We build steel frames and box girders up to 12 m long, and their long seams are still welded by hand.
We want a column-mounted welding robot that travels on a floor track and reaches a whole workpiece in one setting.

1. Volume: 20 a year. A middle-priced machine: cost counts, but lost welding hours count more.
2. Workpieces are up to 12 m long and stand on either side of the track. Seams lie up to 4.5 m from its centreline and 0.5 to 2.5 m above the floor.
3. Six-axis arm for 15 kg at a tool flange to ISO 9409-1-50-4-M6.
4. It returns to a taught point within 0.5 mm; a seam sensor corrects the rest.
5. It runs the length of the track in a minute and turns half round in 12 s.
6. Anchored parts keep to a strip of concrete floor 20 m long and 1.6 m wide. Away from the work, nothing may swing more than 1.4 m from the turning axis.
7. A crane passes at 5 m. The carrier's structure stays below it, and no piece lifted at installation exceeds the crane's 5 t.
8. Our welding sets are fixed: a 550 A water-cooled source on castors (890 x 470 mm, 205 kg), a 500 A torch, and 250 kg wire drums 520 mm across.
9. Supply is 400 V, three-phase, 63 A. The control cabinet stands at the end of the track and isn't part of this order.
10. Two shifts, indoors, among spatter, fume and grinding dust.
11. No axis may drop when power fails. Stop circuits have two channels.
12. Our own fitters must be able to change wear parts and drives.

The maker is a medium-sized machine builder. It has welding, sheet and plate work, turning, grinding and mills for pieces up to about 1.4 m, a laser table of 3 x 1.5 m, and the usual outside suppliers of castings, forgings, gears, mouldings, printed parts, extrusions and electronics.

# The design

## What 4.5 m and 0.5 m ask for

The farthest, lowest seam sets the layout. With the wire pointing down, the wrist stands about 0.3 m above the seam, so it must get down to about 0.8 m at 4.5 m from the track.

I take an arm with 245 mm from A1 to A2, a 630 mm upper arm, and 744 mm from A3 to the wrist (715 along, 205 across). Its wrist reaches 1,619 mm from A1.

| Choice | Taken | Rejected, and why |
|---|---|---|
| Place of the arm | On a boom, A1 3,430 mm from the slew axis | On the column's slide: 0.6 m to its foot, 0.67 m to A2 and 1.37 m of arm reach only 2.6 m |
| Boom length | Wrist gets down to 0.52 m at 4.5 m | 500 mm shorter: it stops at 1.25 m |
| Way up | Hanging | Standing on the boom: A2 never comes below 3.3 m, so the wrist stays above 1.9 m |
| Source and wire | On the column | At the track's end: more than 20 m of wire conduit |
| Large seats | Moulded after welding | Milled: track, column and boom exceed the 1.4 m mills |
| Slew mesh | Sprung, without play | Fixed: 0.18 mm of play at 612 mm radius is 1.5 mm at the outstretched wrist |

Travel is 14.3 m and lift 1,530 mm. The source sits behind the column and the drum beside it, which keeps the rear swing to 1.19 m.

## A boom that tries to tip the carriage

The boom with its equipment weighs about 0.70 t and the arm with its load 0.22 t (estimates). Their centres lie 2.1 and 3.9 m from the slew axis: 14.4 + 8.4 = 23 kN m. With the boom across the track, this moves 23 / 0.93 = 25 kN from one rail to the other, or 12 kN per block. The moving 5.5 t gives 13.5 kN per block, so the far side is almost unloaded. With the boom at 45° the load gathers on one corner: 31 kN on that block, and a lift of 4 kN at the opposite one. Plain wheels would come off the rail. Size 45 profile rails hold both ways, and each block is rated at 77 kN.

On the slide the same masses make 18.5 kN m. Over 1,110 mm between blocks that is 8.3 kN each.

The boom is a box of 10 mm plate, 655 mm deep at the root and 350 at the tip. Even with the tip's section all along (I = 4.1 x 10⁸ mm⁴), the arm's 2.2 kN bends it only 0.2 mm. The column's share has to be measured.

## Straight seats on crooked weldments

Seats for rails, racks, slewing ring, gearbox and boom are moulded in 2.5 mm of steel-filled epoxy against a levelled master. The most loaded carriage block presses 31 kN on about 8,000 mm², and its four M10 screws, even of class 12.9, about 50 kN each: 29 MPa, against the resin's 140 MPa. The slide plate, 920 x 1,290 mm, fits the mill and is machined.

## A slew mesh without play

The slew drive's foot swings about a pin on a ground, greased bed. Disc springs pull with 2.3 kN at 512 mm from the pin, and the mesh lies at 200 mm, so 5.9 kN closes the teeth. Peak torque parts them with 9,000 / 0.612 x tan 20° = 5.4 kN.

## What each axis needs and gets

| Axis | Need | Rated drive |
|---|---|---|
| Travel | 5.5 t to 0.3 m/s | 9.5 N m x 50 x 0.9 / 80 mm = 5.3 kN; up to speed in about 0.3 s |
| Slew | about 9,000 kg m² to 20°/s | 6.4 x 105 x 8.5 x 0.85 = 4,850 N m; about 0.7 s |
| Lift | 14.4 kN | 9.5 x 160 x 0.9 / 80 mm = 17.1 kN |
| A1 | about 130 kg m² | 750 N m |
| A2 | about 800 N m, outstretched with 15 kg | 800 N m; reducer 980 |
| A3 | about 245 N m | 260 N m; reducer 300 |
| A4, A5, A6 | 15 kg near the flange | 39, 33 and 16 N m |

A5 sets the tool limit: 33 N m / 147 N = 224 mm from its axis. Less the head's own weight, the load's centre may lie about 110 mm in front of the flange. A6 allows 16 / 147 = 109 mm to the side, but not together with the full 110 mm in front.

The lift pinion is module 5 and 50 mm wide. Its tooth root sees 14,400 / (50 x 5) x 2.8 = 160 MPa, and 290 MPa at the drive's peak of 26 kN; hardened 42CrMo4 endures about 300 MPa.

A2 and A3 end on stops about 5° past their working ranges, cast onto turret, upper arm and elbow. With the controller alone, an arm that swings straight up would reach 3.15 + 0.63 + 0.74 + 0.48 = 5.00 m, the crane's height. With A2 stopped 40° above level, even a forearm and torch that point straight up end at 3.15 + 0.40 + 0.74 + 0.48 = 4.77 m. Peak torque presses 1,900 / 0.12 = 16 kN on A2's stop and 650 / 0.14 = 4.6 kN on A3's; a blow at full speed is to be tested. A4 to A6 have no hard stops and rely on the controller.

## Pieces and how they are made

| Pieces | Material | Process and what it asks |
|---|---|---|
| Track | S235 | Sawn sections, welded in four 3,990 mm lengths, screwed and dowelled together |
| Carriage, column, boom | S355 | Plate, cut and welded; seams where a plate outgrows the laser table |
| Racks, pinions | 42CrMo4 | Cut or hobbed, then hardened |
| Arm base | Cast iron | Sand casting, milled |
| Turret, upper arm, elbow, forearm | A356 | Sand castings: 20 a year doesn't repay dies; 1.2° draft, milled seats |
| Wrist body and head | 6061-T6 | Milled from block |
| Wrist shafts, bearing sleeves | C45 | Turned; shafts ground |
| Hood, cable tubes | PA12 | Powder printing, no tools |
| Skirts, slide covers | Galvanised sheet | Cut and folded |

Motors, reducers, rails, slewing ring, bearings, belts, mitre gears, chains, connectors and welding sets are bought.

## Getting power and gas to a torch that turns

A floor chain bends on R180, eight times its thickest cable. Ten lines rise through the slewing ring and twist over 1.3 m below a clamp; a door in the column's back lays the clamp open. A second chain follows the lift. Inside the arm, the harness runs through hollow reducers in smooth tubes, clamped on both sides of A1, A2 and A3.

Welding current uses two 95 mm² leads each way. The torch is insulated and the work return has its own terminal, so the arc's current stays out of the bearings.

## Building it and taking it apart

The track is anchored first, then its seats are moulded. Carriage, slewing ring, column, slide and boom follow. The arm is built upright, turned over and bolted under the boom. The ring's outer screws are reached through a plugged hole in the turntable, the inner ones through the carriage's portal. The travel and lift gearboxes come out with their pinions on, through 176 mm holes. Wrist cartridges have threads by which they are drawn out.

## Check against the brief

| Need | Verdict |
|---|---|
| 12 m workpieces | Met: 14.3 m travel, and the boom slews to either side |
| 4.5 m out, 0.5 to 2.5 m high | Wrist position met: 0.52 to over 3 m high at 4.5 m. Torch angles to be tested on real work |
| 15 kg | To be tested: A2 has no margin when it holds this outstretched, A3 only 6%, and the load's centre must lie within about 110 mm of the flange. If the weighed arm asks more than an axis's rating, that axis needs a larger motor or reducer |
| ISO flange | Met: four M6 on a 50 mm circle, 31.5 mm recess, 6 mm pin |
| 0.5 mm | To be tested: the travel pinion alone has 0.24 mm of tooth play. All axes' play has to be added up at the wrist; past 0.5 mm, this pinion needs a sprung mesh too |
| Track length in a minute; half turn in 12 s | Met: 48 s and 9 s at full speed, plus under 1 s to start and stop |
| Floor strip 20 x 1.6 m | Met: 17.5 m with the chain's bend, 1.44 m |
| Swing of 1.4 m away from the work | Met: 1.19 m at the rear, 1.25 m at the hanger of the wire's conduit |
| Crane at 5 m | Met: structure 4.4 m. A2's stop ends the arm's swing below 4.8 m; whether it holds a blow at full speed is to be tested |
| 5 t lifts | Met: column weldment about 2 t from its plates |
| Welding sets | Met: source and drum ride on the column, on shelves of 990 x 550 and 630 x 620 mm |
| 63 A | Open: the source's 39 A and the drives' 560 V x 40 A / (1.73 x 400 V) = 32 A make 71 A. The cabinet must keep the sum below 63 A while the arc burns |
| Two shifts in spatter and dust | To be tested: guards, wipers and seals are fitted. The yearly travel has to be set against the guide blocks' (77 / 31)³ x 50 km = 770 km |
| No drop, two-channel stops | Missed for the lift: nothing catches it if pinion, gearbox or brake fails. Every axis motor has a brake; to be tested. The two channels are planned but not shown: the cabinet that joins them isn't in the model, and its builder must prove them |
| Service by own fitters | Missed for the lift's gearbox and its motor, which has the brake: while either is out, nothing holds the slide above its buffers. The rest is to be tested |
| Cost | Not costed |

One weak spot I don't accept:

The lift hangs on one pinion with no separate catch, so nobody may stand under the boom. Before release the slide needs a catch of its own that grips when pinion, gearbox or brake fails, and that holds while the lift's gearbox or motor is out. What it grips, what trips it, and the blow with which it stops a falling load of 14.4 kN have still to be worked out; the model doesn't have it.

design.py (build123d, millimetres) builds the pieces and their assembly, and ends with product, the parts list, where each made piece names the folder of its shop programs. Its other words: bodies: what moves as one, the first standing still; joins: how the copies of a body hold; joints: a tree, each at 0 in the pose drawn; stops: copies that meet at the end of a range; loops: pins that close a linkage; couples: gears, screws, belts and cables; followers: pushed along until they touch; cables: drawn only; order: each copy with the way it comes from, and how far; show: about six seconds of the product at work; stands: false if it is held, hung or bolted down; mounted: what a wall, door or bench holds; yearly: how many are made in a year; spec: the ratings, loads, sizes and flows of such a product; drives: what moves each axis; tools: tool points with their payload. Part 1 of 7:

FILE: design.py
"""Column-mounted track welding robot: a six-axis arm hangs under a boom that lifts, slews and travels."""
import math
from functools import cache

from build123d import *


def sin(angle):
    return math.sin(math.radians(angle))


def cos(angle):
    return math.cos(math.radians(angle))


def ring(diameter, count, start=0, centre=(0, 0)):
    return [(centre[0] + diameter / 2 * cos(start + k * 360 / count), centre[1] + diameter / 2 * sin(start + k * 360 / count)) for k in range(count)]


def grid(us, vs):
    return [(u, v) for v in vs for u in us]


def corners(width, height, centre=(0, 0)):
    return grid((centre[0] - width / 2, centre[0] + width / 2), (centre[1] - height / 2, centre[1] + height / 2))


def row(count, pitch, centre=0):
    return [centre + (k - (count - 1) / 2) * pitch for k in range(count)]


# ---------------------------------------------------------------- standards
PITCH = {3: 0.5, 4: 0.7, 5: 0.8, 6: 1, 8: 1.25, 10: 1.5, 12: 1.75, 16: 2}
CLEAR = {3: 3.4, 4: 4.5, 5: 5.5, 6: 6.6, 8: 9, 10: 11, 12: 13.5, 16: 17.5}
CAP_HEAD = {3: (5.5, 2.5), 4: (7, 3), 5: (8.5, 4), 6: (10, 5), 8: (13, 6), 10: (16, 8), 12: (18, 10), 16: (24, 14)}  # ISO 4762: head, key
BUTTON_HEAD = {3: (5.7, 1.65, 2), 4: (7.6, 2.2, 2.5), 5: (9.5, 2.75, 3), 6: (10.5, 3.3, 4)}  # ISO 7380: head, height, key
DRAFT, LEAD_IN, PLAY, TIGHT, BACKLASH = 1.2, 0.5, 0.04, 0.02, 0.06
BEARING_GRIP, SHAFT_GRIP, RING_PLAY = 0.005, 0.005, 0.25
SHAFT_PLAY, SEAT_PLAY, GLUE_GAP = 0.01, 0.02, 0.05  # a shaft that slides into its rings, a sleeve that slides into its seat, a bonded bearing seat
SKIM = 2.5  # the seats on the slide and under the slew drive's foot are milled this deep
# Track, carriage, column and boom are too large for the mills. Once they are welded, each seat on them is moulded in steel-filled
# epoxy against a master that is levelled to 0.02 on jacks, so that it takes up the welds' distortion
RESIN = 2.5
MARK_D, MARK_DEPTH = 2, 1.5  # two drilled marks stand opposite each other at the zero of each of A2 to A6
WASHERS = {"Washer M4": (4.3, 9, 0.8), "Washer M12": (13, 24, 2.5), "Thick washer M4": (4.3, 12, 1.6), "Thick washer M6": (6.4, 17, 3), "Thick washer M10": (10.5, 25, 4), "Thick washer M12": (13, 30, 6)}  # ISO 7089 and DIN 7349
INSERT_D, INSERT_L = 5, 6  # heat-set insert M4
KEY, KEY_SEAT, KEY_WAY = (3, 8), 1.8, 1.4  # DIN 6885 A on a shaft of 10
O_RING, O_RING_GROOVE = 1.5, (2, 1.2)  # its cord is squeezed by a fifth
BEARINGS = {"6900": (10, 22, 6), "6003": (17, 35, 10), "6803": (17, 26, 5), "6810": (50, 65, 7), "6816": (80, 100, 10)}
EXTERNAL_CIRCLIP_T = 1  # ring thickness
EXTERNAL_CIRCLIP_LUG = 3.8  # height of the lugs, across the ring
EXTERNAL_CIRCLIP_B = 2.3  # ring's width opposite the gap
EXTERNAL_CIRCLIP_HOLE = 1.7  # plier holes
EXTERNAL_CIRCLIP_WIDE = 3.4  # width of a lug, along the ring
EXTERNAL_CIRCLIP_GROOVE = 16.2  # groove diameter
EXTERNAL_CIRCLIP_GAP = 3.3  # gap between the lugs, fitted
INTERNAL_CIRCLIP_T = 1.5  # ring thickness
INTERNAL_CIRCLIP_LUG = 5.4  # height of the lugs, across the ring
INTERNAL_CIRCLIP_B = 3.4  # ring's width opposite the gap
INTERNAL_CIRCLIP_HOLE = 2.5  # plier holes
INTERNAL_CIRCLIP_GROOVE = 37  # groove diameter
INTERNAL_CIRCLIP_GAP = 6.8  # gap between the lugs, fitted
GREASE_NIPPLE_D = 6  # thread, major diameter
GREASE_NIPPLE_DEEP = 5.5  # length of the thread
GREASE_NIPPLE_AF = 7  # hexagon, across flats
GREASE_NIPPLE_BODY = 3  # height of the hexagon
GREASE_NIPPLE_ANGLE = 0  # the head's lean from the thread's axis
GREASE_NIPPLE_Z = 3  # height at which the head's axis leaves the thread's
GREASE_NIPPLE_OUT = 0  # along the head's axis to its foot
GREASE_NIPPLE_HEAD = 6.5  # diameter of the head's bead, which the coupler grips
RAIL_W, RAIL_H, RAIL_SEAT, RAIL_PITCH, GUIDE_H, BLOCK_W, BLOCK_L, BLOCK_BODY = 45, 38, 21, 105, 70, 86, 140, 98  # profile rail, size 45
BLOCK_HOLES = corners(60, 60)
BLOCK_SEAT = (110, 160)
# heavy-duty rectangular connectors by their size: the centres of their holes, their screw, and the panel's cut-out; a surface housing has a gland at each end
PLUGS = {6: ((32, 70), 4, (35, 52)), 10: ((32, 83), 4, (35, 65)), 24: ((32, 130), 4, (35, 112)), 32: ((65, 110), 5, (72, 86)), "surface": ((45, 132), 5, None)}
SENSOR, SENSOR_HOLES = (26, 40, 12), grid((-7.5, 7.5), (12,))  # block proximity switch
RACK_MODULE, RACK_TEETH, RACK_SIZE, PINION_TEETH = 4, 158, 40, 40
RACK_PITCH = math.pi * RACK_MODULE
RACK_L, PINION_R = RACK_TEETH * RACK_PITCH, RACK_MODULE * PINION_TEETH / 2
RACK_HOLE_IN = 20  # from the pitch line
RACK_HOLES, RACK_DOWELS = row(5, 460, RACK_L / 2), row(2, 1380, RACK_L / 2)
# The lift carries 14.4 kN: 160 MPa at the root of a tooth, and 125 MPa on the flanks of the two keys.
LIFT_MODULE, LIFT_RACK_TEETH, LIFT_RACK_SIZE, LIFT_TEETH, LIFT_HOLE_IN, LIFT_COUNTERBORE = 5, 127, 50, 32, 26, (20, 12)
LIFT_PITCH = math.pi * LIFT_MODULE
LIFT_RACK_L = LIFT_RACK_TEETH * LIFT_PITCH
LIFT_RACK_HOLES, LIFT_RACK_DOWELS = row(8, 260, LIFT_RACK_L / 2), row(2, 1560, LIFT_RACK_L / 2)
HUB, LIFT_HUB = (50, 14, 28.8, RACK_SIZE), (60, 18, 34.4, LIFT_RACK_SIZE)  # a pinion's bore, the width and top of its two keyways to DIN 6885, and its face
PINION_OUT, END_WASHER, SUNK_HEAD = 60, (75, 8), (22.4, 6.2)  # the end screw's head is that of ISO 10642 M10
PINION_WAY = 176  # a gearbox comes off with its pinion on

# ---------------------------------------------------------------- track
TRACK_START, SECTION, SECTIONS = -3995, 38 * RAIL_PITCH, 4
TRACK_END = TRACK_START + SECTIONS * SECTION
TRACK_MIDDLE = (TRACK_START + TRACK_END) / 2
SECTION_Y = row(SECTIONS, SECTION, TRACK_MIDDLE)
TIE_Y = row(4, SECTION / 4)  # along a section
SLEEPER, ANCHOR_X = (1440, 120, 15), 685
# Each section ends on a sleeper and a thick tie, by which it is screwed and dowelled to the next; it is levelled on shims and grouted.
SLEEPER_Y = TIE_Y + row(2, SECTION - SLEEPER[1])
JOINT_T, JOINT_Z, JOINT_SCREW = 20, 55, 70
BEAM_IN, BEAM_W, BEAM_H, BEAM_WALL = 415, 220, 80, 10
BEAM_TOP = SLEEPER[2] + BEAM_H
RAIL_PAD, RAIL_LIP = (90, SECTION / 2, 20), (8, 3)
RAIL_Z = BEAM_TOP + RAIL_PAD[2] + RESIN
TIE_T, TIE_TOP, LEDGE_W, LEDGE_T = 10, BEAM_TOP, 40, 30
RACK_LEDGE_W, RACK_OVERHANG = 30, 30  # the ledge ends behind the teeth and within its section
LEDGE_TOP = TIE_TOP + LEDGE_T
GUARD_H, GUARD_W, GUARD_T, GUARD_TOP = 220, 100, 10, 275
TROUGH_W, TROUGH_H, TROUGH_T, TROUGH_Z = 280, 130, 6, SLEEPER[2]  # its walls guide both runs of the floor chain over their whole height
TIE_L = BEAM_IN - TROUGH_W / 2
TIE_X = row(2, 2 * BEAM_IN - TIE_L)
TRAVEL_RAIL_X = 465
# The rails bridge the joints of the sections, and the left ones butt two holes from the right ones.
TRAVEL_RAILS = {"Long end rail": 20, "Travel rail": 38, "Short end rail": 18}  # their holes
CAM_STRIP, CAM_SLOT, CAM_STRIP_HOLES = (40, 16), (4, 5), row(3, 1800)
END_STOP = (150, 370, 260, 40)  # inner and outer edge, height, thickness; the limit switch passes outside it
FLOOR_CHAIN_W, FLOOR_CHAIN_H, CHAIN_WALL, SLAT, CHAIN_SCREW_X = 260, 60, 8, 80, 100
CHAIN_BEND_Y, CHAIN_BEND_R = -3740, 180  # eight diameters of the thickest cable
# The floor chain is anchored at the middle of the track. Its bend moves half as far as the carriage, and never reaches the anchor.
CHAIN_ANCHOR_Y = TRACK_START + 2 * SECTION - 100
TROUGH_NOSE, TROUGH_FOOT_W = 1350, 60  # carries the lying run as far as the bend when the carriage is at the near end
GLIDE_BAR, TROUGH_EARTH = (30, 1985, 5), (0, SECTION / 2 - 25)
SUPPLY_PLATE, SUPPLY_X, SUPPLY_HOLES = (180, 200, 15), 270, corners(130, 150)
TROUGH_SCREWS = grid((-CHAIN_SCREW_X, CHAIN_SCREW_X), (SECTION / 2 - 70,))

# ---------------------------------------------------------------- carriage
CAR_W, CAR_L, CAR_T, CAR_NOSE = 1050, 1560, 25, -900
CAR_Z = RAIL_Z + GUIDE_H + RESIN
CAR_TOP = CAR_Z + CAR_T
CAR_BLOCKS = corners(2 * TRAVEL_RAIL_X, 940)
CAR_BLOCK_SCREWS = [(x + u, y + v) for x, y in CAR_BLOCKS for u, v in BLOCK_HOLES]
BOX_L, BOX_WALL, BOX_TOP, DECK_T, FRONT_DECK_X = 1120, 15, 585, 50, -140
DISC_D, DISC_BORE, DISC_T, BACK_HOLES = 1640, 990, 25, grid((-225, 225), (320,))
DISC_TOP = BOX_TOP + DISC_T
TRAVEL_PITCH_X = -BEAM_IN + RACK_SIZE - RACK_MODULE
TRAVEL_PINION = (TRAVEL_PITCH_X + PINION_R, -760)
TRAVEL_RACK_Y = [TRAVEL_PINION[1] - 255 * RACK_PITCH + k * RACK_L for k in range(2 * SECTIONS)]
GEARBOX_FOOT, GEARBOX_PILOT, GEARBOX_HOLES, GEARBOX_NECK = (300, 270, 20), 110, grid((-135, 135), row(3, 110)), 215
TRAVEL_GEARBOX, LIFT_GEARBOX = (165, 95), (300, 230)  # height and motor axis over the foot
BUFFER_X, BUFFER_Z, CAR_BUFFER, LIFT_BUFFER, TOP_BUFFER = 290, 190, (160, 42, 50), (110, 100, 125), (150, 34, 30)
BUFFER_PLATE, BUFFER_HOLES = (170, 68, 6), grid((-70, 70), (55,))
CAR_PLUG, CAR_EARTH, LIMIT_SWITCH = (335, -670), (400, -670), (470, 730)
PLUNGER, PLUNGER_D, PLUNGER_TIP, PLUNGER_STROKE = (-70.5, 76), 8, -116, 5  # on the limit switch
DOG_L, DOG_H, DOG_RAMP, DOG_OVERRUN, DOG_FOOT, DOG_HOLES = 180, 11, 24, 50, 4, grid((-9,), (50, 130))

# ---------------------------------------------------------------- slewing ring and turntable
SLEW_MODULE, RING_TEETH, SLEW_TEETH, RING_RACE, RING_BORE, RING_H, RING_STEP = 6, 204, 24, 1040, 860, 56, 9
RING_OUTER_HOLES, RING_INNER_HOLES = ring(1120, 24, 7.5), ring(940, 24, 7.5)
RING_Z, RING_SEAT_D, RING_BACKLASH, ACCESS_HOLE, ACCESS_D = DISC_TOP + RESIN, (1200, 1030), 0.03, (0, -560), 32
# The slew pinion has no backlash of its own, and a spring presses it into that of the ring until both flanks bear.
RING_R, MESH_CLOSED = SLEW_MODULE * RING_TEETH / 2, 0.2
SLEW_Y = RING_R + SLEW_MODULE * SLEW_TEETH / 2 - MESH_CLOSED
TABLE_Z, TABLE_T = RING_Z + RING_H + RING_STEP + RESIN, 25
TABLE_TOP = TABLE_Z + TABLE_T
TABLE_FRONT = [(790, 0), (630, -380), (430, -600), (150, -735), (-150, -735), (-430, -600), (-620, -370), (-700, 0)]
TABLE_REAR = [(-700, 0), (-670, 320), (-590, 560), (-460, 790), (-230, 900), (230, 900), (460, 790), (660, 520), (790, 170), (790, 0)]
SKIRT_T, SKIRT_H = 2, 90
SLEW_FOOT, SLEW_FOOT_T, SLEW_BOX, SLEW_BOX_H, SLEW_LID_T = (-280, 240, 500, 880), 25 - SKIM, 300, 100, 20
# The foot slides on a ground bed, under four collars. These faces are machined, kept free of paint, and greased.
SLEW_BED_T, SLEW_NECK, SLEW_FLOAT, COLLAR_SEAT_D = 9.5, 20, 0.2, 50
SLEW_FOOT_Z = TABLE_TOP + RESIN + SLEW_BED_T
SLEW_FOOT_TOP = SLEW_FOOT_Z + SLEW_FOOT_T
SLEW_FOOT_HOLES = grid((-240, 200), (540, 840))
SLEW_PIVOT, PIVOT_D, PIVOT_L = (200, RING_R), 20, 55  # on the mesh's tangent, so that the drive's torque doesn't swing the foot
HOLD_DOWN = (24, SLEW_NECK + SLEW_FLOAT, 45, 8)  # shank and collar of the bushes under which the foot slides
MESH_SCREW, MESH_LUG_Y, MESH_EAR_Y = (-312, SLEW_FOOT_Z + 28), (705, 735), (750, 770)
# Eight disc springs DIN 2093 A 25, 16.4 free, give 2.3 kN, and so 5.9 kN at the mesh; the peak torque parts it with 5.4 kN.
SPRING_STACK = (25, 12.2, 13.8, 8)
LIMIT_TEETH, LIMIT_WAY, LIMIT_HOLE, LIMIT_FLANGE, LIMIT_HOLES = 18, 30 * 360 / RING_TEETH, 124, (160, 8), ring(144, 3, 90)
LIMIT_AT = ring(SLEW_MODULE * (RING_TEETH + LIMIT_TEETH), 1, LIMIT_WAY)[0]
SLEW_SEAT = SLEW_FOOT_TOP + SLEW_BOX_H + SLEW_LID_T
SLEW_GEAR_D, SLEW_GEAR_FLANGE, SLEW_GEAR_HOLES, SLEW_GEAR_NECK = 190, (250, 15), ring(222, 12, 15), 110
INDEX_X, INDEX_Y, INDEX_TOP, DUCT = 300, 690, 940, (640, -20)
INDEX_FOOT_T, INDEX_SCREWS = 20, corners(45, 90, (INDEX_X + 105, INDEX_Y))

# ---------------------------------------------------------------- column
COLUMN_W, COLUMN_FACE, COLUMN_TOP, COLUMN_BACK_FOOT, COLUMN_BACK_TOP = 1080, -480, 4360, 440, 60
LIFT_SEAT = COLUMN_FACE - RESIN
FACE_T, WALL_T, SIDE_X = 20, 12, 530
COLUMN_SEAM = 3400  # the plates are longer than the laser's table
BACK_LEAN = math.degrees(math.atan((COLUMN_BACK_FOOT - COLUMN_BACK_TOP) / (COLUMN_TOP - TABLE_TOP)))
BACK_L = 1835
DIAPHRAGM_Z = (1400, 2400, 3100, 3900)
# The cables twist over the 1.3 m below the clamp, which a door behind the power source lays open.
BRIDGE_Z, CABLE_CLAMP, CABLE_CLAMP_HOLES = 1750, (270, 30), ring(240, 4, 45)
DOOR_WAY, DOOR, DOOR_AT = (500, 400), (560, 460, 4), 1090
DOOR_HOLES = [(x, z) for x, z in grid(row(3, 265), row(3, 215)) if x or z]
FLOOR_CABLES = {"work 1": 20, "work 2": 20, "travel": 16, "slew": 14, "arm power": 22, "arm feedback": 18, "lift": 16, "mains": 22, "interface": 12, "signals": 14, "travel limit": 10, "gas and air": 16}
SLEW_CABLES = dict(zip([name for name in FLOOR_CABLES if not name.startswith("travel")], ring(150, 10, 180)))
SIDE_WINDOW = (-60, 100, 2085, 2215)
LIFT_RAIL_X, LIFT_RAIL_L, LIFT_RAIL_Z, LIFT_RAIL_HOLES = 395, 2980, 2865, 28
RACK_BED_W, RACK_BED_T, LIFT_PINION_Z = 35, 15, 3190  # the bed ends behind the teeth
LIFT_RACK_SEAT = COLUMN_FACE - RACK_BED_T - RESIN
LIFT_RACK_Z = LIFT_PINION_Z - 110 * LIFT_PITCH
LIFT_DOG, LIFT_DOG_X, LIFT_DOG_Z = (30, 15, 90), 325, (1475, 3040)  # they trip the lift's switch 45 and 20 before the buffers
STOP_X, STOP_Z, STOP_BLOCK, STOP_HOLES = 185, 1345, (130, 105, 140), corners(90, 100)
SHELF_Z, SHELF, SHELF_Y, SHELF_T, SHELF_LIP, SHELF_TUBE, SHELF_TUBE_X = 1465, (990, 550), 665, 5, 45, 80, 285
SOURCE, SOURCE_AT, CASTOR_D, CASTORS = (890, 470, 555), (45, 690), 190, corners(730, 380)
DRUM_X, DRUM_D, DRUM_H, DRUM_CONE, DRUM_Z, DRUM_SHELF, GUSSET_Y = 865, 520, 960, 310, 1575, (630, 620, 10), 250
ARM_TUBE, ARM_WALL, HELPER_Z, HELPER_X, HELPER_L = 60, 6, 3035, 820, 380
COLUMN_PLUG, COLUMN_EARTH, LEAD_HOLE, LEAD_HOLE_D = (250, 1320), (185, 1320), (250, 1120), 90
CHOCK, CHOCK_GAP = (80, 15, 40), 78
CHAIN_FLANGE, CHAIN_FLANGE_T, CHAIN_PAD_T, CHAIN_FLANGE_HOLES = 130, 12, 15, corners(96, 96)

# ---------------------------------------------------------------- slide, lift chain and boom
SLIDE_W, SLIDE_T, SLIDE_Z, SLIDE_TOP = 920, 40, 3040, 4330
SLIDE_BACK = LIFT_SEAT - GUIDE_H + SKIM
SLIDE_FACE = SLIDE_BACK - SLIDE_T
SLIDE_SEAT, SLIDE_MIDDLE = SLIDE_FACE + SKIM, (SLIDE_Z + SLIDE_TOP) / 2
LIFT_PINION_OUT = LIFT_RACK_SEAT - LIFT_RACK_SIZE - SLIDE_SEAT
SLIDE_FOOT, SENSOR_BRACKET, SENSOR_Y = (110, 60, 80), (40, 85, 10), COLUMN_FACE - LIFT_DOG[1] - SENSOR[1] - 2.5
SLIDE_COVER_L, SLIDE_COVER_T, SLIDE_COVER_HOLES = 1270, 2, grid((SLIDE_FACE + SLIDE_T / 2,), row(3, 560))
SLIDE_COVER_PATH = [(355, SLIDE_FACE - 12), (SLIDE_W / 2, SLIDE_FACE - 12), (SLIDE_W / 2, SLIDE_BACK - 4)]
SLIDE_BLOCKS = grid((-LIFT_RAIL_X, LIFT_RAIL_X), (3130, 4240))
LINK_PITCH, LINK_W, LINK_H, LINK_PIN, LINK_FOOT, LINK_SCREWS = 180, 420, 70, 20, 45, (-140, 140)
CHAIN_X, CHAIN_TUBE_END = -840, -1085
LINK_HEADINGS = [90] * 5 + [112.5, 157.5, 202.5, 247.5, 270]
CHAIN_START = (SLIDE_BACK + ARM_TUBE + LINK_FOOT - LINK_PITCH * sum(map(cos, LINK_HEADINGS)), 2500)
LINK_PINS = [(CHAIN_START[0] + LINK_PITCH * sum(map(cos, LINK_HEADINGS[:k])), CHAIN_START[1] + LINK_PITCH * sum(map(sin, LINK_HEADINGS[:k]))) for k in range(len(LINK_HEADINGS) + 1)]
LINK_TAIL = 116  # from an end link's pin to its screws
BOOM_W, BOOM_T, BOOM_TIP, BOOM_KNEE = 600, 10, -3730, -3150
BOOM_ROOT_Z, BOOM_TIP_Z = (3545, 4200), (3800, 4150)
BOOM_FLANGE_W, BOOM_FLANGE_T, BOOM_FLANGE_Z = 700, 25, (3490, 4300)
BOOM_ROOT = SLIDE_SEAT - RESIN - BOOM_FLANGE_T
BOOM_SEAM = BOOM_KNEE  # the tip is a box of its own, for the laser's table
BOOM_SCREWS = grid((-326, 326), row(6, 150, sum(BOOM_FLANGE_Z) / 2))
PAD_T = 25
FOOT_Z = BOOM_TIP_Z[0] - 15
BOOM_WINDOWS, FLOOR_WINDOW = ((-890, -720, 3670, 3790), (-2760, -2610, 3910, 4020)), (-130, 50, -2120, -1980)
FEEDER_PLATE, FEEDER_AT, FEEDER = (-720, 3900, 10), (-560, -3800), (230, 480, 210)
FEEDER_HOLES = corners(120, 100, (0, 170))
POLE_FOOT, POLE_TIP, POLE_D, POLE_WALL = (60, -3560), (-370, -4580), 34, 4
POLE_COLLAR, ROD_L = 400, 760
TIP_BOX, REGULATOR = (480, -3330, 3960), (-2290, 3860)
PLUG_BRACKET, PLUG_BRACKET_T, SLIDE_PLUGS, SLIDE_EARTH = (-620, -442, 3150, 3440), 8, grid((-580, -505), (3280,)), (-542, 3400)

# ---------------------------------------------------------------- arm: axes (upright, x forward, the upper arm at +y)
A1_Y, A2_X, A2_Z, UPPER_ARM, FOREARM_RISE, FOREARM, FLANGE_OUT = -3430, 245, 670, 630, 205, 715, 100
A1_ANGLE, UPPER_ARM_ANGLE, FOREARM_ANGLE, WRIST_ANGLE, TORCH_TURN = -1.5, 45, -46, -23, 233
MOTORS = {130: (250, 110, 145, 8, 24, 45), 100: (205, 80, 115, 6, 19, 40), 60: (150, 50, 70, 5, 11, 40)}  # frame: length, pilot, bolt circle, screw, shaft, its length
MOTOR_FLANGE, CARRIER_MOTOR_L, SLEW_MOTOR_L = 10, 400, 275
CYCLOID = {"large": (290, 250, 270, 10, 70, 140, 12, 105), "small": (215, 180, 198, 8, 48, 100, 10, 80)}  # flange, body, bolt circle, screw, bore, output circle, screw, motor offset
REDUCER_SEAT, OUTPUT_SEAT, PILOT_SEAT, CABLE_WAY, SHAFT_WAY = 16, 6, 5, 56, {130: 44, 100: 40}
CYCLOID_FLANGE, CYCLOID_H, CYCLOID_SCREWS, OUTPUT_SCREWS, A1_MOTOR_SEAT, A2_MOTOR_SEAT = (35, 50), 65, 12, 9, 150, 115  # from the output face
# At A2 and A3 the output screws bear on thick hardened washers in spot faces, with 106 MPa, and three dowels carry the peak torque even without them.
UPPER_FLOOR, FLOOR_SPOT_D, FLOOR_SPOT, OUTPUT_DOWEL, OUTPUT_DOWEL_IN = {"large": 23, "small": 20}, {"large": 32, "small": 26}, 1.5, (8, 30), 12
# The harness passes A1, A2 and A3 in smooth tubes, and is clamped on both sides of each. A tube's outside and bore, the hole that holds it and its depth, its length:
CENTRE_TUBES = {"A1": (69, 58, 70, 25, 95), "A2": (54, 44, 70, UPPER_FLOOR["large"], 143), "A3": (46.5, 40, 48, UPPER_FLOOR["small"], 146)}
HARNESS_CLAMP, CLAMP_H, CLAMP_STUD = (48, 38, 20), 34, 9
BASE_CLAMP, LEG_CLAMP, DRUM_CLAMP, ELBOW_CLAMP = (-110, 0), (-20, 495), (140, 700), (-60, 14)

# ---------------------------------------------------------------- arm: base and turret
FOOT_D, FOOT_T, FOOT_HOLES, FOOT_DOWELS = 480, 28, [(205 * cos(a), 205 * sin(a)) for a in (-120, -64, -18, 18, 64, 120)], ring(410, 2, 90)
NECK_D, BASE_BOX, BASE_WALL, BASE_SHOULDER, BASE_TOP, BASE_DECK, REGISTER_D = 316, (-262, 135), 9, 200, 215, 190, 276
FOOT_EDGE, SHOULDER_EDGE = 4, 6
PLUG_FACE, PLUG_Z, PLUG_PLATE, PLUG_PLATE_HOLES = -268, 112, (240, 150, 6), corners(220, 130)
BASE_PLUGS = {"Arm power connector": (32, (-52, 0), 0), "Arm connector": (10, (62, -20), 0), "Arm signal connector": (6, (62, 51), 90)}  # size, place, turn
BASE_EARTH, PLUG_PAD_FOOT, SPOT_FACE = (14, -50), 35, (30, 1)
# A pin under the turret's front lug meets the post on the base 2 degrees past each end of A1; the rear tab carries the reference switch's target.
A1_FOOT, A1_POST, A1_STOP_HOLES = (-240, -180, 110, 10), (-208, 25, 55), grid((-228, -192), (-40, 40))
STOP_PIN, STOP_PIN_X, STOP_SLEEVE, TURRET_LUG, TURRET_TAB, TARGET_X = (20, 70), 194, (28, 30), (218, 24), (-228, 50, 17), -214
CAM_RING_D, CAM_RING_BORE, CAM_RING_H, CAM_GROOVE, CAM_GROOVES = 330, 300, 52, (5, 4), (18, 28, 38)
TURRET_Z = BASE_TOP + CYCLOID_FLANGE[1]
TURRET_D, TURRET_RIM, TURRET_STEP_D, TURRET_STEP = 334, 302, 284, 328
DRUM_R, TURRET_Y, TURRET_WALL, A2_FACE, A2_MOTOR_WAY, REST_PAD = 185, (-101, 108), 10, 125, 240, (90, 100, 5)
COLLAR_RING, COLLAR_RING_HOLES = (324, 254, 2), ring(311, 4, 45)  # closes the collar over the A2 reducer's screws
# The upper arm's flanks meet a blunt wedge on the drum 5 degrees past each end of A2. Its outline from A2's axis, the way it points, and its top:
A2_STOP, A2_STOP_WAY, A2_STOP_TOP = [(141, 0), (173, -83), (198, -62), (198, 62), (173, 83)], 252.5, 165
MOTOR_BAY = (-205, 100, 350, 480)  # rear wall, side walls, lower and upper edge
MOTOR_PAD, MOTOR_BOSS_D, TURRET_CORED_D, BAY_FRONT = (128, 22), 168, 224, (-22, -13)
LEG = ((-2, 540, 40), (0, 330, 30), (95, 330, 30))  # the corners of the leg under the drum
LEG_PLUG, LEG_PLUG_AT, LEG_HOLE, BAY_HOLE = (22, 30, 2), (30, 160), (-40, 55), (10, 415)  # a plug is its hole, its cap and the cap's height; places on the leg run across it and down from the drum

# ---------------------------------------------------------------- arm: upper arm
UPPER_R, UPPER_WALL, UPPER_PARTING, COVER_FACE = (134, 120), 9, 222, (266, 290)
UPPER_OUTSIDE, UPPER_INSIDE, A3_FACE = ((175, 250), (260, 288)), ((180, 128), (285, 193)), 190
UPPER_BOSS_D = (250, 222)
# A ridge on the elbow's boss meets a nib on the upper arm 5 degrees past each end of A3. The nib's outline and its end; the ridge's outline, the way it points, and its end:
A3_NIB, A3_NIB_END = [(UPPER_ARM - 158, -56.5), (UPPER_ARM - 127, -38.7), (UPPER_ARM - 127, 38.7), (UPPER_ARM - 158, 56.5)], 150
A3_RIDGE, A3_RIDGE_WAY, A3_RIDGE_END = (100, 155, -32, 32), 25, 184
COVER_D, COVER_T, COVER_MOUTH, COVER_HOLES = (246, 228), 8, 190, ring(212, 4, 45)
COVER_SPIGOT, COVER_DISH = 3, (184, 4)
UPPER_CLAMPS = ((150, 45), (UPPER_ARM - 135, 55))
UPPER_EARTH = (UPPER_ARM - 72, 38)
BUTTONS, BOARD, BOARD_HOLES, STANDOFF_H = ((0, -62), (0, 62)), (90, 70, 1.6), corners(80, 60), 12
BOARD_HOLE_D, BOARD_SOCKET, BUTTON_SOCKET, BRAKE_SOCKET = 3.2, (-33, 0), (20, 22), (-6, 9)

# ---------------------------------------------------------------- arm: elbow and forearm (from A3, x along the forearm)
ELBOW_FRONT, ELBOW_REAR, ELBOW_TOP, ELBOW_LOW, ELBOW_CORNER = 250, -206, 303, 8, 100
ELBOW_RIM_Y, ELBOW_WEB, ELBOW_WALL, ELBOW_RIB_Z, ELBOW_BOSS_R, FRONT_WALL_T = 142, (70, 80), 9, 88, 121, 18
HOOD_Y, HOOD_CREASE, HOOD_LOW_Y, HOOD_T, HOOD_LIP = -106, 180, -76, 3, 18
HOOD_SCREWS, HOOD_SCREW_Y, HOOD_REAR_SCREWS = (170, -100), 60, (195, 130)
HOOD_SEAM, PANEL_RIM, LUG_D, LUG_L = 0.3, 8, 10, 12
PANEL_TOP_SCREWS, PANEL_REAR_SCREW, PANEL_FRONT_SCREW, TRAY_SCREWS = grid(row(3, 150, 50), (290,)), (-193, 195), (222, 235), grid((-75, 25), (190,))
BRACKET_Y, BRACKET_X, BRACKET_Z, BRACKET_T, BRACKET_REACH = 68, (45, 198), (108, 268), 12, -62
BRACKET_RING, BRACKET_CORNERS = [p for p in ring(112, 12, 0, (125, 188)) if abs(p[0] - 125) > 1], corners(132, 140, (126, 188))
BRACKET_SCREWS, BRACKET_DOWELS, MOTOR_PLATE_DOWELS = BRACKET_RING + BRACKET_CORNERS, ring(112, 2, 15, (125, 188)), grid((125,), (150, 226))
MOTOR_PLATE_X, MOTOR_PLATE_SCREWS, ELBOW_EARTH = (119, 131), grid((125,), (130, 246)), (-52, 152)
HATCH, HATCH_AT, HATCH_HOLES = (108, 108, 3), (-78, 200), corners(88, 88)
AIR_VALVE, AIR_VALVE_HOLES, VALVE_LEAD, HOOD_SLOT = (213, 182), grid((0,), (-32, 32)), (25, 270), (-100, 28)
UNIONS, UNION_ENDS = [(30, 107), (52, 128), (30, 149)], (-20, 17)  # from the web, in the front rim; the middle one carries the air
BELT_SPAN, BIG_PULLEY, SMALL_PULLEY, BELT_PITCH, BELT_W, BELT_T, PULLEY_FACE, SPACER_L = 67.5, 50, 30, 3, 9, 1.3, 12, 60  # HTD 3M
A4_MOTOR, A5_MOTOR, A6_MOTOR = (-BELT_SPAN, FOREARM_RISE), (0, FOREARM_RISE - BELT_SPAN), (0, FOREARM_RISE)
CLAMP_HUB, CLAMP_SEAT, CLAMP_OFFSET = 9, 6, 3.25  # a slit hub's wall and length, its M4 screw's seat and distance from the bore
COUPLING_L, COUPLING_GAP, SPACER_LIP, TUBE_WAY = 32, 4, 2, 23
MOTOR_SHIFT, ROLLER_D, ROLLER_L, ROLLER_X, ROLLER_THROW = 1, 16, 14, -60, 2.8  # to tension the belts
A5_BELT_X, A4_BELT_X, A4_FACE, FOREARM_SEAT = 141, 155, 231, 247
TUBE_D, TUBE_WALL, SPIGOT_D, WRIST_FACE, WRIST_FLANGE, WRIST_FLANGE_T = 120, 7, 80, -143, 118, 14
WRIST_SCREWS = corners(86, 100)
PORT_IN, PORT_FACE, PORT_PLUG = 62, TUBE_D / 2 + 1, (44, 50, 2)  # the capped port behind the wrist
# strain wave units: flange, body, bolt circle, screw, count, output, its circle, screw, count, input shaft, bore
WAVE = {4: (110, 90, 100, 4, 8, 78, 56, 6, 6, 36, 27), 5: (80, 66, 73, 3, 12, 54, 40, 4, 6, 13, 0), 6: (63, 48, 55.5, 3, 8, 46, 39, 3, 8, 8, 0)}

# ---------------------------------------------------------------- arm: wrist (from its centre) and torch
WRIST_PILOT = 92
CHEEK_R, CHEEK_IN, CHEEK_OUT, WRIST_NECK, WRIST_COVER_T, BELT_Y = 57, 33, 52, 48, 13, 45
COVER_SKIN, COVER_EDGE, COVER_DIMPLES, WRIST_MARKS = 2.5, 2, [(0, 0), (-68, 0)], [(-92, 0), (-134, 0)]  # the marks: on the cover, and on top of the root
COVER_STRAP, STRAP_H, STRAP_SCREWS = (-140, -122, -54, 54, 4), 4.5, [(-132, -34), (-132, 34)]
TRUNNION_SHOULDER, TRUNNION_WAY, WAVE_PILOT, HEAD_FLOOR, HEAD_ROOM, HEAD_WAY, DRIVER_WAY, A6_SEAT_FLOOR = 36, 60, 20, 17, 29, 30, 7.5, 38
BRIDGE, BRIDGE_NOTCH, MITRE_X = (-76, 28), -114, -105
BELT_FLOOR, TRUNNION_D, A5_SEAT, A5_FACE = 44, 50, 39, 21
# Cartridges and trunnion slide into their seats on O-rings, are screwed down, and have two threads each by which they are drawn out.
GEAR_ROOM, CARTRIDGE_D, CARTRIDGE_L, CARTRIDGE_FLANGE, CARTRIDGE_NOSE, GROOVE_IN = 46, 48, 18, (65, 4), 29, 9
CARTRIDGE_SEAT, CARTRIDGE_HOLES, JACK_HOLES = BELT_FLOOR - CARTRIDGE_FLANGE[1], ring(57, 4, 45), ring(57, 2)
TRUNNION_HOLES, PULLER_HOLES, TRUNNION_SINK = ring(38, 2, 60) + ring(38, 2, 120), ring(38, 2), 4.5
# Each of the two gear rooms is sealed, and a third full of synthetic gear grease NLGI 00: 30 g in the body, 15 g in the head. It is renewed from port to port.
HEAD_PORTS, HEAD_PORT_Y = (120, 240), 5
WRIST_COVER_SCREWS = [(-60, -41), (-60, 41), (49, 0)]
HEAD_R, HEAD_HALF, HEAD_NOSE, A6_FACE = 55, 32, 66, 87
LARGE_MITRE, SMALL_MITRE, SHAFT_D, TUBE_SHAFT = (1.5, 28), (1, 26), 8, (17, 11)
# A cross shaft stands on two 6900 bearings, 12 apart at A5 and 18 at A6. Rated torque puts 205 and 120 N on them: 17,000 and 55,000 h at full speed.
CROSS_D, CROSS_HEAD, CROSS_END, END_THREAD, PIN_D = 10, (13, 1.5), BELT_Y + PULLEY_FACE - 0.5, 12, 3
# mitre gears: teeth, bore, hub, and from the apex the front, the hub's end and the cross pin; one without a pin is keyed
MITRES = {"Tube mitre gear": (LARGE_MITRE, TUBE_SHAFT[0], 27, 17, 31, 27), "Large mitre gear": (LARGE_MITRE, CROSS_D, 24, 17, 26, None),
          "Small mitre gear": (SMALL_MITRE, SHAFT_D, 15, 11, 22, 18.5), "Cross mitre gear": (SMALL_MITRE, CROSS_D, 18, 11, 20, None)}
A5_GEAR, A6_GEAR = MITRES["Large mitre gear"][3:5], MITRES["Cross mitre gear"][3:5]
TUBE_BORE, BUSH_L, BUSH_FLANGE, TUBE_BEARING, INNER_SHAFT_X = 10.6, 12, (14, 1), 42, MOTOR_PLATE_X[0] - 18  # the tube's front bearing is given from the apex
PULLEYS = {"Motor pulley": MOTORS[60][4], "Tube pulley": TUBE_SHAFT[0], "Hollow pulley": WAVE[4][9]}  # their bores
CARRIER_SPIGOT, CARRIER_BOSS, CARRIER_SHOULDER, CARRIER_HOLES = 6, 44, (31, 3), ring(70, 4, 45)
SHAFT_CLIP_SLOT, BORE_CLIP_SLOT = 1.1, 1.6  # the grooves of DIN 471 and DIN 472
SEALS = {"Tube seal": (22, BEARINGS["6003"][1], 7), "Cross shaft seal": (CROSS_HEAD[0], 19, 3), "Inner shaft seal": (SHAFT_D, 12, 3)}
SPACERS = {name: (CROSS_HEAD[0], CROSS_D, length) for name, length in (("Short spacer", BELT_FLOOR - A5_GEAR[1] - 2 * BEARINGS["6900"][2]), ("Long spacer", BELT_FLOOR - A6_GEAR[1] - 2 * BEARINGS["6900"][2]), ("Pulley spacer", BELT_Y - BELT_FLOOR))}
SPACERS["Tube spacer"] = (SEALS["Tube seal"][0], TUBE_SHAFT[0], TUBE_BEARING - MITRES["Tube mitre gear"][4])  # the seals run on the spacers
TOOL_D, TOOL_HOLES, TOOL_RECESS, TOOL_DOWEL = 63, ring(50, 4, 45), (31.5, 6), (25, 0)  # ISO 9409-1-50-4-M6
SWITCH_D, SWITCH_H, TORCH_OFFSET, HOLDER_T, HOLDER_HOLES = 84, 115, 75, 16, ring(60, 4)
HOLDER_THREAD, HOLDER_PILOT, HOLDER_DOWEL = 18, (20, 5), (-19, 0)
TORCH_D, HOLDER_LUG, HOLDER_SLIT, CLAMP_X = 38, (46, 26), 3, 38
TORCH_WAY, TORCH_KEY = -150, 5  # the key sets the torch's turn


# ================================================================ features
# An axis letter names the way of a feature; a and b lie on that axis, and the points across it are (x, y), (x, z) or (y, z).
def point(axis, at, level):
    return Vector({"X": (level, *at), "Y": (at[0], level, at[1]), "Z": (*at, level)}[axis])


def across(axis, level):
    return {"X": Plane.YZ.offset(level), "Y": Plane.XZ.offset(-level), "Z": Plane.XY.offset(level)}[axis]


def spot(way, at=(0, 0), level=0, turn=0):
    """A place whose z points along a way such as "-Y"."""
    along = point(way[1], (0, 0), 1 if way[0] == "+" else -1)
    return Location(Plane(point(way[1], at, level), (0, 1, 0) if way[1] == "X" else (1, 0, 0), along)) * Rot(0, 0, turn)


def outline(*points):
    """A flat face through points; a third number rounds that corner."""
    face = Face(Wire.make_polygon([p[:2] for p in points]))
    for u, v, radius in (p for p in points if len(p) > 2 and p[2]):
        face = face.fillet_2d(radius, [face.vertices().sort_by_distance((u, v, 0))[0]])
    return face if face.normal_at().Z > 0 else -face


def oblong(u0, u1, v0, v1, radius=0):
    return outline((u0, v0, radius), (u1, v0, radius), (u1, v1, radius), (u0, v1, radius))


def wrapped(*circles, less=0):
    """The face inside a band round circles (u, v, radius), taken anticlockwise."""
    circles = [(u, v, r - less) for u, v, r in circles]
    pairs = list(zip(circles, circles[1:] + circles[:1]))
    normals = [math.degrees(math.atan2(b[1] - a[1], b[0] - a[0]) - math.acos((a[2] - b[2]) / math.dist(a[:2], b[:2]))) for a, b in pairs]
    on = lambda c, angle: (c[0] + c[2] * cos(angle), c[1] + c[2] * sin(angle))
    edges = []
    for (a, b), leave, arrive in zip(pairs, normals, normals[1:] + normals[:1]):
        edges += [Edge.make_line(on(a, leave), on(b, leave)), Edge.make_three_point_arc(on(b, leave), on(b, leave + (arrive - leave) % 360 / 2), on(b, arrive))]
    return Face(Wire(edges))


def disc(diameter, at=(0, 0)):
    return Face(Wire.make_circle(diameter / 2, Plane((*at, 0))))


def slab(face, a, b, axis="Z", draft=0):
    """A face drawn from a to b; with draft it narrows toward b."""
    placed, way = across(axis, a) * face, point(axis, (0, 0), b - a)
    if not draft:
        return Solid.extrude(placed, way)
    return Solid.extrude_taper(placed if placed.normal_at().dot(way) > 0 else -placed, way, draft)


def prism(face, a, b, axis="Z", draft=0, mode=Mode.ADD):
    add(slab(face, a, b, axis, draft), mode=mode)


def pocket(face, a, b, axis="Z", draft=0):
    prism(face, a, b, axis, draft, Mode.SUBTRACT)


def block(x0, x1, y0, y1, z0, z1, mode=Mode.ADD):
    prism(oblong(x0, x1, y0, y1), z0, z1, mode=mode)


def turned(profile, at=((0, 0),), axis="Z", mode=Mode.ADD):
    """A profile of (radius, level) revolved about the axis."""
    solid = Solid.revolve(Plane.XZ * outline(*profile), 360, Axis.Z)
    add([spot("+" + axis, p) * solid for p in at], mode=mode)


def rod(diameter, a, b, at=((0, 0),), axis="Z", mode=Mode.ADD):
    add([slab(disc(diameter, p), a, b, axis) for p in at], mode=mode)


def bore(diameter, a, b, at=((0, 0),), axis="Z"):
    rod(diameter, a, b, at, axis, Mode.SUBTRACT)


def seat(diameter, mouth, floor, at=((0, 0),), axis="Z"):
    """A fitting bore with a lead-in at its mouth."""
    r, inward = diameter / 2, math.copysign(LEAD_IN, floor - mouth)
    turned([(0, mouth), (r + LEAD_IN, mouth), (r, mouth + inward), (r, floor), (0, floor)], at, axis, Mode.SUBTRACT)


def tapped(size, mouth, end, at=((0, 0),), axis="Z"):
    """A blind thread, drilled two pitches deeper."""
    core, floor = (size - PITCH[size]) / 2, end + math.copysign(2 * PITCH[size], end - mouth)
    turned([(0, mouth), (size / 2, mouth), (size / 2, end), (core, end), (core, floor), (0, floor)], at, axis, Mode.SUBTRACT)


def sleeve(outside, inside, a, b, edge=LEAD_IN):
    """The profile of a ring or pin with broken edges."""
    r, q = outside / 2, inside / 2
    hole = [(q + edge, b), (q, b - edge), (q, a + edge), (q + edge, a)] if inside else [(0, b), (0, a)]
    return [(r - edge, a), (r, a + edge), (r, b - edge), (r - edge, b), *hole]


def shifted(points, by):
    return [(u + by[0], v + by[1]) for u, v in points]


def gear_face(module, teeth, backlash):
    """Involute teeth of 20 degrees, with the root that a hob leaves; the first points along x."""
    pitch, depth, slope = module * teeth / 2, 1.25 * module, sin(20) / cos(20)
    base, root, tip = pitch * cos(20), pitch - depth, pitch + module
    roll = lambda r: math.tan(math.acos(base / r)) - math.acos(base / r)
    half = lambda r: math.degrees((math.pi * module / 2 - backlash) / (2 * pitch) + roll(pitch) - roll(r))
    land, start = (math.pi * module / 2 + backlash) / 2 - depth * slope, math.hypot(root, depth / slope)
    swept = lambda t, corner: (math.hypot(root, t), 180 / teeth - math.degrees(math.atan(t / root) + (land - t) / pitch - corner / root))
    foot = [swept(k / 4 * depth / slope, module / 8 * (1 - k / 4) ** 1.5) for k in range(5)] if teeth < 100 else [(root, half(root))]
    flank = [(r, half(r)) for r in (start + (tip - start) * f for f in ((0.1, 0.25, 0.5, 0.75, 1) if teeth < 100 else (0.5, 1)))]
    at, edges = lambda r, angle: Vector(r * cos(angle), r * sin(angle)), []
    for k in range(teeth):
        mid, gap = k * 360 / teeth, (k + 0.5) * 360 / teeth
        for side in (-1, 1):
            low, high = ([at(r, mid + side * angle) for r, angle in part] for part in (foot, flank))
            edges += [Edge.make_three_point_arc(*low[:3]), Edge.make_three_point_arc(*low[2:]), Edge.make_spline(low[-1:] + high)] if teeth < 100 else [Edge.make_spline(low[:1] + high)]
        edges += [Edge.make_three_point_arc(at(tip, mid - half(tip)), at(tip, mid), at(tip, mid + half(tip)))]
        edges += [Edge.make_three_point_arc(at(root, mid + foot[0][1]), at(root, gap), at(root, 2 * gap - mid - foot[0][1]))]
    return Face(Wire(edges))


def strip(path, thickness, radius):
    """The section of a bent sheet that lies to the right of a path; radius is that inside its bends."""
    path = [Vector(*p) for p in path]
    ways = [(b - a).normalized() for a, b in zip(path, path[1:])]
    near, far = [], []
    for k, p in enumerate(path):
        before, after = ways[max(k - 1, 0)], ways[min(k, len(ways) - 1)]
        q = p + (before + after).cross(Vector(0, 0, 1)) * (thickness / (1 + before.dot(after)))
        left, bent = before.cross(after).Z > 0, 0 < k < len(ways)
        near.append((p.X, p.Y, bent * (radius if left else radius + thickness)))
        far.append((q.X, q.Y, bent * (radius + thickness if left else radius)))
    return outline(*near, *far[::-1])


def box_tube(width, height, wall, a, b, axis, at=(0, 0)):
    for less, radius, mode in ((0, 2 * wall, Mode.ADD), (wall, wall, Mode.SUBTRACT)):
        prism(oblong(at[0] - width / 2 + less, at[0] + width / 2 - less, at[1] - height / 2 + less, at[1] + height / 2 - less, radius), a, b, axis, mode=mode)


def motor_holes(frame, centre=(0, 0), turn=0):
    return ring(MOTORS[frame][2], 4, 45 + turn, centre)


def centred(size, at=(0, 0), radius=0):
    return oblong(at[0] - size[0] / 2, at[0] + size[0] / 2, at[1] - size[1] / 2, at[1] + size[1] / 2, radius)


def plug_holes(size, at=(0, 0), turn=0):
    return corners(*PLUGS[size][0][::-1 if turn else 1], at)


def plug_cut_out(size, at=(0, 0), turn=0):
    return centred(PLUGS[size][2][::-1 if turn else 1], at, 2)


def key_face():
    r, half = KEY[0] / 2, (KEY[1] - KEY[0]) / 2
    return wrapped((-half, 0, r), (half, 0, r))


def key_at(level):
    """The floor of a key's seat in a shaft along z; it looks to +x."""
    return spot("+X", (0, level), CROSS_D / 2 - KEY_SEAT, 90)


def key_seats(*levels):
    with Locations(*map(key_at, levels)):
        pocket(key_face(), 0, KEY[0])


def keyed_bore(a, b):
    bore(CROSS_D, a, b)
    block(0, CROSS_D / 2 + KEY_WAY, -(KEY[0] + SEAT_PLAY) / 2, (KEY[0] + SEAT_PLAY) / 2, a, b, Mode.SUBTRACT)


def groove(floor, mouth, level, width):
    """A groove between two diameters, from a level up."""
    turned([(floor / 2, level), (mouth / 2, level), (mouth / 2, level + width), (floor / 2, level + width)], mode=Mode.SUBTRACT)


def o_ring_groove(diameter, level):
    groove(diameter - 2 * O_RING_GROOVE[1], diameter + 1, level, O_RING_GROOVE[0])


def zero_mark(face, at, axis):
    """A mark in a face that looks away from the origin."""
    bore(MARK_D, face - math.copysign(MARK_DEPTH, face), face + math.copysign(2, face), [at], axis)

def resin_seat(face, level=0, axis="Z", screw=0, holes=(), dowels=()):
    """A moulded seat, from a level up; plugs keep the holes of its screws and dowels open."""
    with BuildPart() as part:
        prism(face, level, level + RESIN, axis)
        for diameter, points in ((CLEAR.get(screw), holes), (12, dowels)):
            if points:
                bore(diameter, level, level + RESIN, points, axis)
    return part.part


# ================================================================ track
def make_sleeper():
    with BuildPart() as part:
        block(-SLEEPER[0] / 2, SLEEPER[0] / 2, -SLEEPER[1] / 2, SLEEPER[1] / 2, 0, SLEEPER[2])
        bore(18, 0, SLEEPER[2], grid((-ANCHOR_X, ANCHOR_X), (0,)))
    return part.part


def tie_face():
    return oblong(-TIE_L / 2, TIE_L / 2, SLEEPER[2], TIE_TOP)


def make_cross_tie():
    with BuildPart() as part:
        prism(tie_face(), -TIE_T / 2, TIE_T / 2, "Y")
    return part.part


def make_joint_tie():
    """Its plain hole meets the thread of its mate, which is turned round."""
    with BuildPart() as part:
        prism(tie_face(), -JOINT_T / 2, JOINT_T / 2, "Y")
        for diameter, x in ((CLEAR[16], JOINT_SCREW), (16, -JOINT_SCREW), (12, 0)):
            bore(diameter, -JOINT_T, JOINT_T, [(x, JOINT_Z)], "Y")
    return part.part


def make_track_beam():
    with BuildPart() as part:
        box_tube(BEAM_W, BEAM_H, BEAM_WALL, -SECTION / 2, SECTION / 2, "Y", (BEAM_W / 2, BEAM_H / 2))
    return part.part


RAIL_PAD_HOLES = row(round(RAIL_PAD[1] / RAIL_PITCH), RAIL_PITCH)


def make_rail_pad():
    w, l, t = RAIL_PAD
    with BuildPart() as part:
        block(0, w, -l / 2, l / 2, 0, t)
        bore(12, 0, t, grid((TRAVEL_RAIL_X - BEAM_IN,), RAIL_PAD_HOLES))
    return part.part


def make_rail_resin(length, holes):
    """A rail's seat, with a lip on each side that keeps the rail straight."""
    lip, height = RAIL_LIP
    with BuildPart() as part:
        prism(centred((RAIL_W + 2 * lip, length)), -RESIN, height)
        pocket(centred((RAIL_W, length)), 0, height)
        bore(CLEAR[12], -RESIN, 0, grid((0,), holes))
    return part.part


def make_rail_guard():
    with BuildPart() as part:
        prism(outline((0, 0), (GUARD_W, 0), (GUARD_W, GUARD_T), (GUARD_T, GUARD_T), (GUARD_T, GUARD_H), (0, GUARD_H)), -SECTION / 2, SECTION / 2, "Y")
    return part.part


def rack_bar(face, height, screw, holes, dowels):
    """The bar under a rack, in the rack's coordinates; its dowel holes are reamed through the rack once the mesh is set."""
    with BuildPart() as part:
        prism(face, -RESIN - height, -RESIN)
        bore(screw, -RESIN - height, 0, holes)
        bore(12, -RESIN - height, 0, dowels)
    return part.part


RACK_SCREWS, RACK_PINS = grid((-RACK_HOLE_IN,), RACK_HOLES), grid((-RACK_HOLE_IN,), RACK_DOWELS)
LIFT_RACK_SCREWS, LIFT_RACK_PINS = grid((-LIFT_HOLE_IN,), LIFT_RACK_HOLES), grid((-LIFT_HOLE_IN,), LIFT_RACK_DOWELS)
RACK_LEDGE = (RACK_MODULE - RACK_SIZE, RACK_MODULE - RACK_SIZE + RACK_LEDGE_W, RACK_OVERHANG, RACK_L - RACK_OVERHANG)
RACK_BED = (LIFT_MODULE - LIFT_RACK_SIZE, LIFT_MODULE - LIFT_RACK_SIZE + RACK_BED_W, 0, LIFT_RACK_L)


def make_rack_ledge():
    return rack_bar(oblong(*RACK_LEDGE), RAIL_PAD[2], 10, RACK_SCREWS, RACK_PINS)


def make_rack_resin():
    return resin_seat(oblong(*RACK_LEDGE), -RESIN, "Z", 10, RACK_SCREWS, RACK_PINS)


def make_cam_ledge():
    with BuildPart() as part:
        block(-LEDGE_W / 2, LEDGE_W / 2, -SECTION / 2, SECTION / 2, 0, LEDGE_T)
        bore(6, 0, LEDGE_T, grid((0,), CAM_STRIP_HOLES))
    return part.part


def trough(length, holes=()):
    w = TROUGH_W / 2
    with BuildPart() as part:
        prism(oblong(-w, w, 0, TROUGH_H), -length / 2, length / 2, "X")
        pocket(oblong(TROUGH_T - w, w - TROUGH_T, TROUGH_T, TROUGH_H), -length / 2, length / 2, "X")
        if holes:
            bore(6, 0, TROUGH_T, [(y, x) for x, y in holes])
    return part.part


def make_cable_trough():
    return trough(SECTION, [*TROUGH_SCREWS, TROUGH_EARTH])


def make_trough_nose():
    return trough(TROUGH_NOSE)


def make_trough_foot():
    with BuildPart() as part:
        prism(centred((TROUGH_W, TROUGH_FOOT_W)), 0, TROUGH_Z)
    return part.part


def make_supply_plate():
    """One carries the work terminal, and one the couplings for gas and air."""
    with BuildPart() as part:
        prism(centred(SUPPLY_PLATE), 0, SUPPLY_PLATE[2])
        bore(6, 0, SUPPLY_PLATE[2], SUPPLY_HOLES)
    return part.part


def make_glide_bar():
    """An angle on the trough's wall; it carries the floor chain past its anchor, over the cables that lie in the trough."""
    w, l, t = GLIDE_BAR
    with BuildPart() as part:
        prism(outline((0, 0), (w, 0), (w, t), (t, t), (t, FLOOR_CHAIN_H), (0, FLOOR_CHAIN_H)), -l / 2, l / 2, "Y")
    return part.part


def make_end_stop():
    inner, outer, top, t = END_STOP
    with BuildPart() as part:
        prism(outline((inner, 0), (BEAM_IN + BEAM_W, 0), (BEAM_IN + BEAM_W, BEAM_TOP), (outer, BEAM_TOP, 20), (outer, top, 20), (inner, top, 20)), -t / 2, t / 2, "Y")
    return part.part


def rack_face(m, teeth, size):
    """The pitch line is the y axis, and the teeth point to +x."""
    pitch, lean = math.pi * m, math.tan(math.radians(20))
    flanks = [(h * m, (k + 0.5) * pitch + side * (pitch / 4 - h * m * lean)) for k in range(teeth) for side, h in ((-1, -1.25), (-1, 1), (1, 1), (1, -1.25))]
    return outline((m - size, 0), (-1.25 * m, 0), *flanks, (-1.25 * m, teeth * pitch), (m - size, teeth * pitch))


def make_rack():
    with BuildPart() as part:
        prism(rack_face(RACK_MODULE, RACK_TEETH, RACK_SIZE), 0, RACK_SIZE)
        bore(CLEAR[10], 0, RACK_SIZE, RACK_SCREWS)
        bore(12, 0, RACK_SIZE, RACK_PINS)
    return part.part


def make_lift_rack():
    """Its screws are sunk, for the slide passes close over it."""
    with BuildPart() as part:
        prism(rack_face(LIFT_MODULE, LIFT_RACK_TEETH, LIFT_RACK_SIZE), 0, LIFT_RACK_SIZE)
        bore(CLEAR[12], 0, LIFT_RACK_SIZE, LIFT_RACK_SCREWS)
        bore(LIFT_COUNTERBORE[0], LIFT_RACK_SIZE - LIFT_COUNTERBORE[1], LIFT_RACK_SIZE, LIFT_RACK_SCREWS)
        bore(12, 0, LIFT_RACK_SIZE, LIFT_RACK_PINS)
    return part.part


def keyed_pinion(module, teeth, backlash, hub):
    hole, key, top, width = hub
    with BuildPart() as part:
        prism(gear_face(module, teeth, backlash), 0, width)
        seat(hole, width, 0)
        pocket(oblong(-top, top, -key / 2, key / 2), 0, width)
    return part.part


def make_rack_pinion():
    return keyed_pinion(RACK_MODULE, PINION_TEETH, BACKLASH * RACK_MODULE, HUB)


def make_lift_pinion():
    return keyed_pinion(LIFT_MODULE, LIFT_TEETH, BACKLASH * LIFT_MODULE, LIFT_HUB)


def make_slew_pinion():
    return keyed_pinion(SLEW_MODULE, SLEW_TEETH, 0, HUB)


def end_washer_profile():
    (diameter, t), head, hole = END_WASHER, SUNK_HEAD[0] / 2, CLEAR[10] / 2
    return sleeve(diameter, 0, 0, t)[:4] + [(head, t), (hole, t - head + hole), (hole, 0)]


def make_end_washer():
    with BuildPart() as part:
        turned(end_washer_profile())
    return part.part


# ================================================================ carriage
def make_carriage_plate():
    w, l = CAR_W / 2, CAR_L / 2
    with BuildPart() as part:
        prism(outline((w, l), (-w, l), (-w, CAR_NOSE, 20), (FRONT_DECK_X, CAR_NOSE, 20), (FRONT_DECK_X, -l), (w, -l)), CAR_Z, CAR_TOP)
        bore(CLEAR[10], CAR_Z, CAR_TOP, CAR_BLOCK_SCREWS)
        bore(PINION_WAY, CAR_Z, CAR_TOP, [TRAVEL_PINION])
        bore(12, CAR_Z, CAR_TOP, shifted(GEARBOX_HOLES, TRAVEL_PINION))
    return part.part


def make_block_resin():
    return resin_seat(centred((BLOCK_W, BLOCK_BODY)), GUIDE_H, "Z", 10, BLOCK_HOLES)


def make_gearbox_resin():
    return resin_seat((centred(GEARBOX_FOOT, radius=15) - disc(PINION_WAY)).face(), -RESIN, "Z", 12, GEARBOX_HOLES)


def make_rear_deck():
    with BuildPart() as part:
        block(-CAR_W / 2, CAR_W / 2, BOX_L / 2, CAR_L / 2, CAR_TOP, CAR_TOP + DECK_T)
        tapped(12, CAR_L / 2, CAR_L / 2 - 25, [p for x in (-BUFFER_X, BUFFER_X) for p in shifted(BUFFER_HOLES, (x, BUFFER_Z))], "Y")
        tapped(6, CAR_TOP + DECK_T, CAR_TOP + DECK_T - 15, grid(row(2, 60, LIMIT_SWITCH[0]), (LIMIT_SWITCH[1],)))
    return part.part


def make_front_deck():
    top = CAR_TOP + DECK_T
    with BuildPart() as part:
        block(FRONT_DECK_X, CAR_W / 2, -CAR_L / 2, -BOX_L / 2, CAR_TOP, top)
        tapped(12, -CAR_L / 2, 25 - CAR_L / 2, shifted(BUFFER_HOLES, (BUFFER_X, BUFFER_Z)), "Y")
        tapped(6, top, top - 15, grid((-CHAIN_SCREW_X, CHAIN_SCREW_X), (70 - CAR_L / 2,)) + [CAR_EARTH])
        tapped(5, top, top - 12, plug_holes("surface", CAR_PLUG))
    return part.part


def make_carriage_side():
    with BuildPart() as part:
        prism(oblong(BOX_WALL - BOX_L / 2, BOX_L / 2 - BOX_WALL, CAR_TOP, BOX_TOP), -BOX_WALL / 2, BOX_WALL / 2, "X")
    return part.part
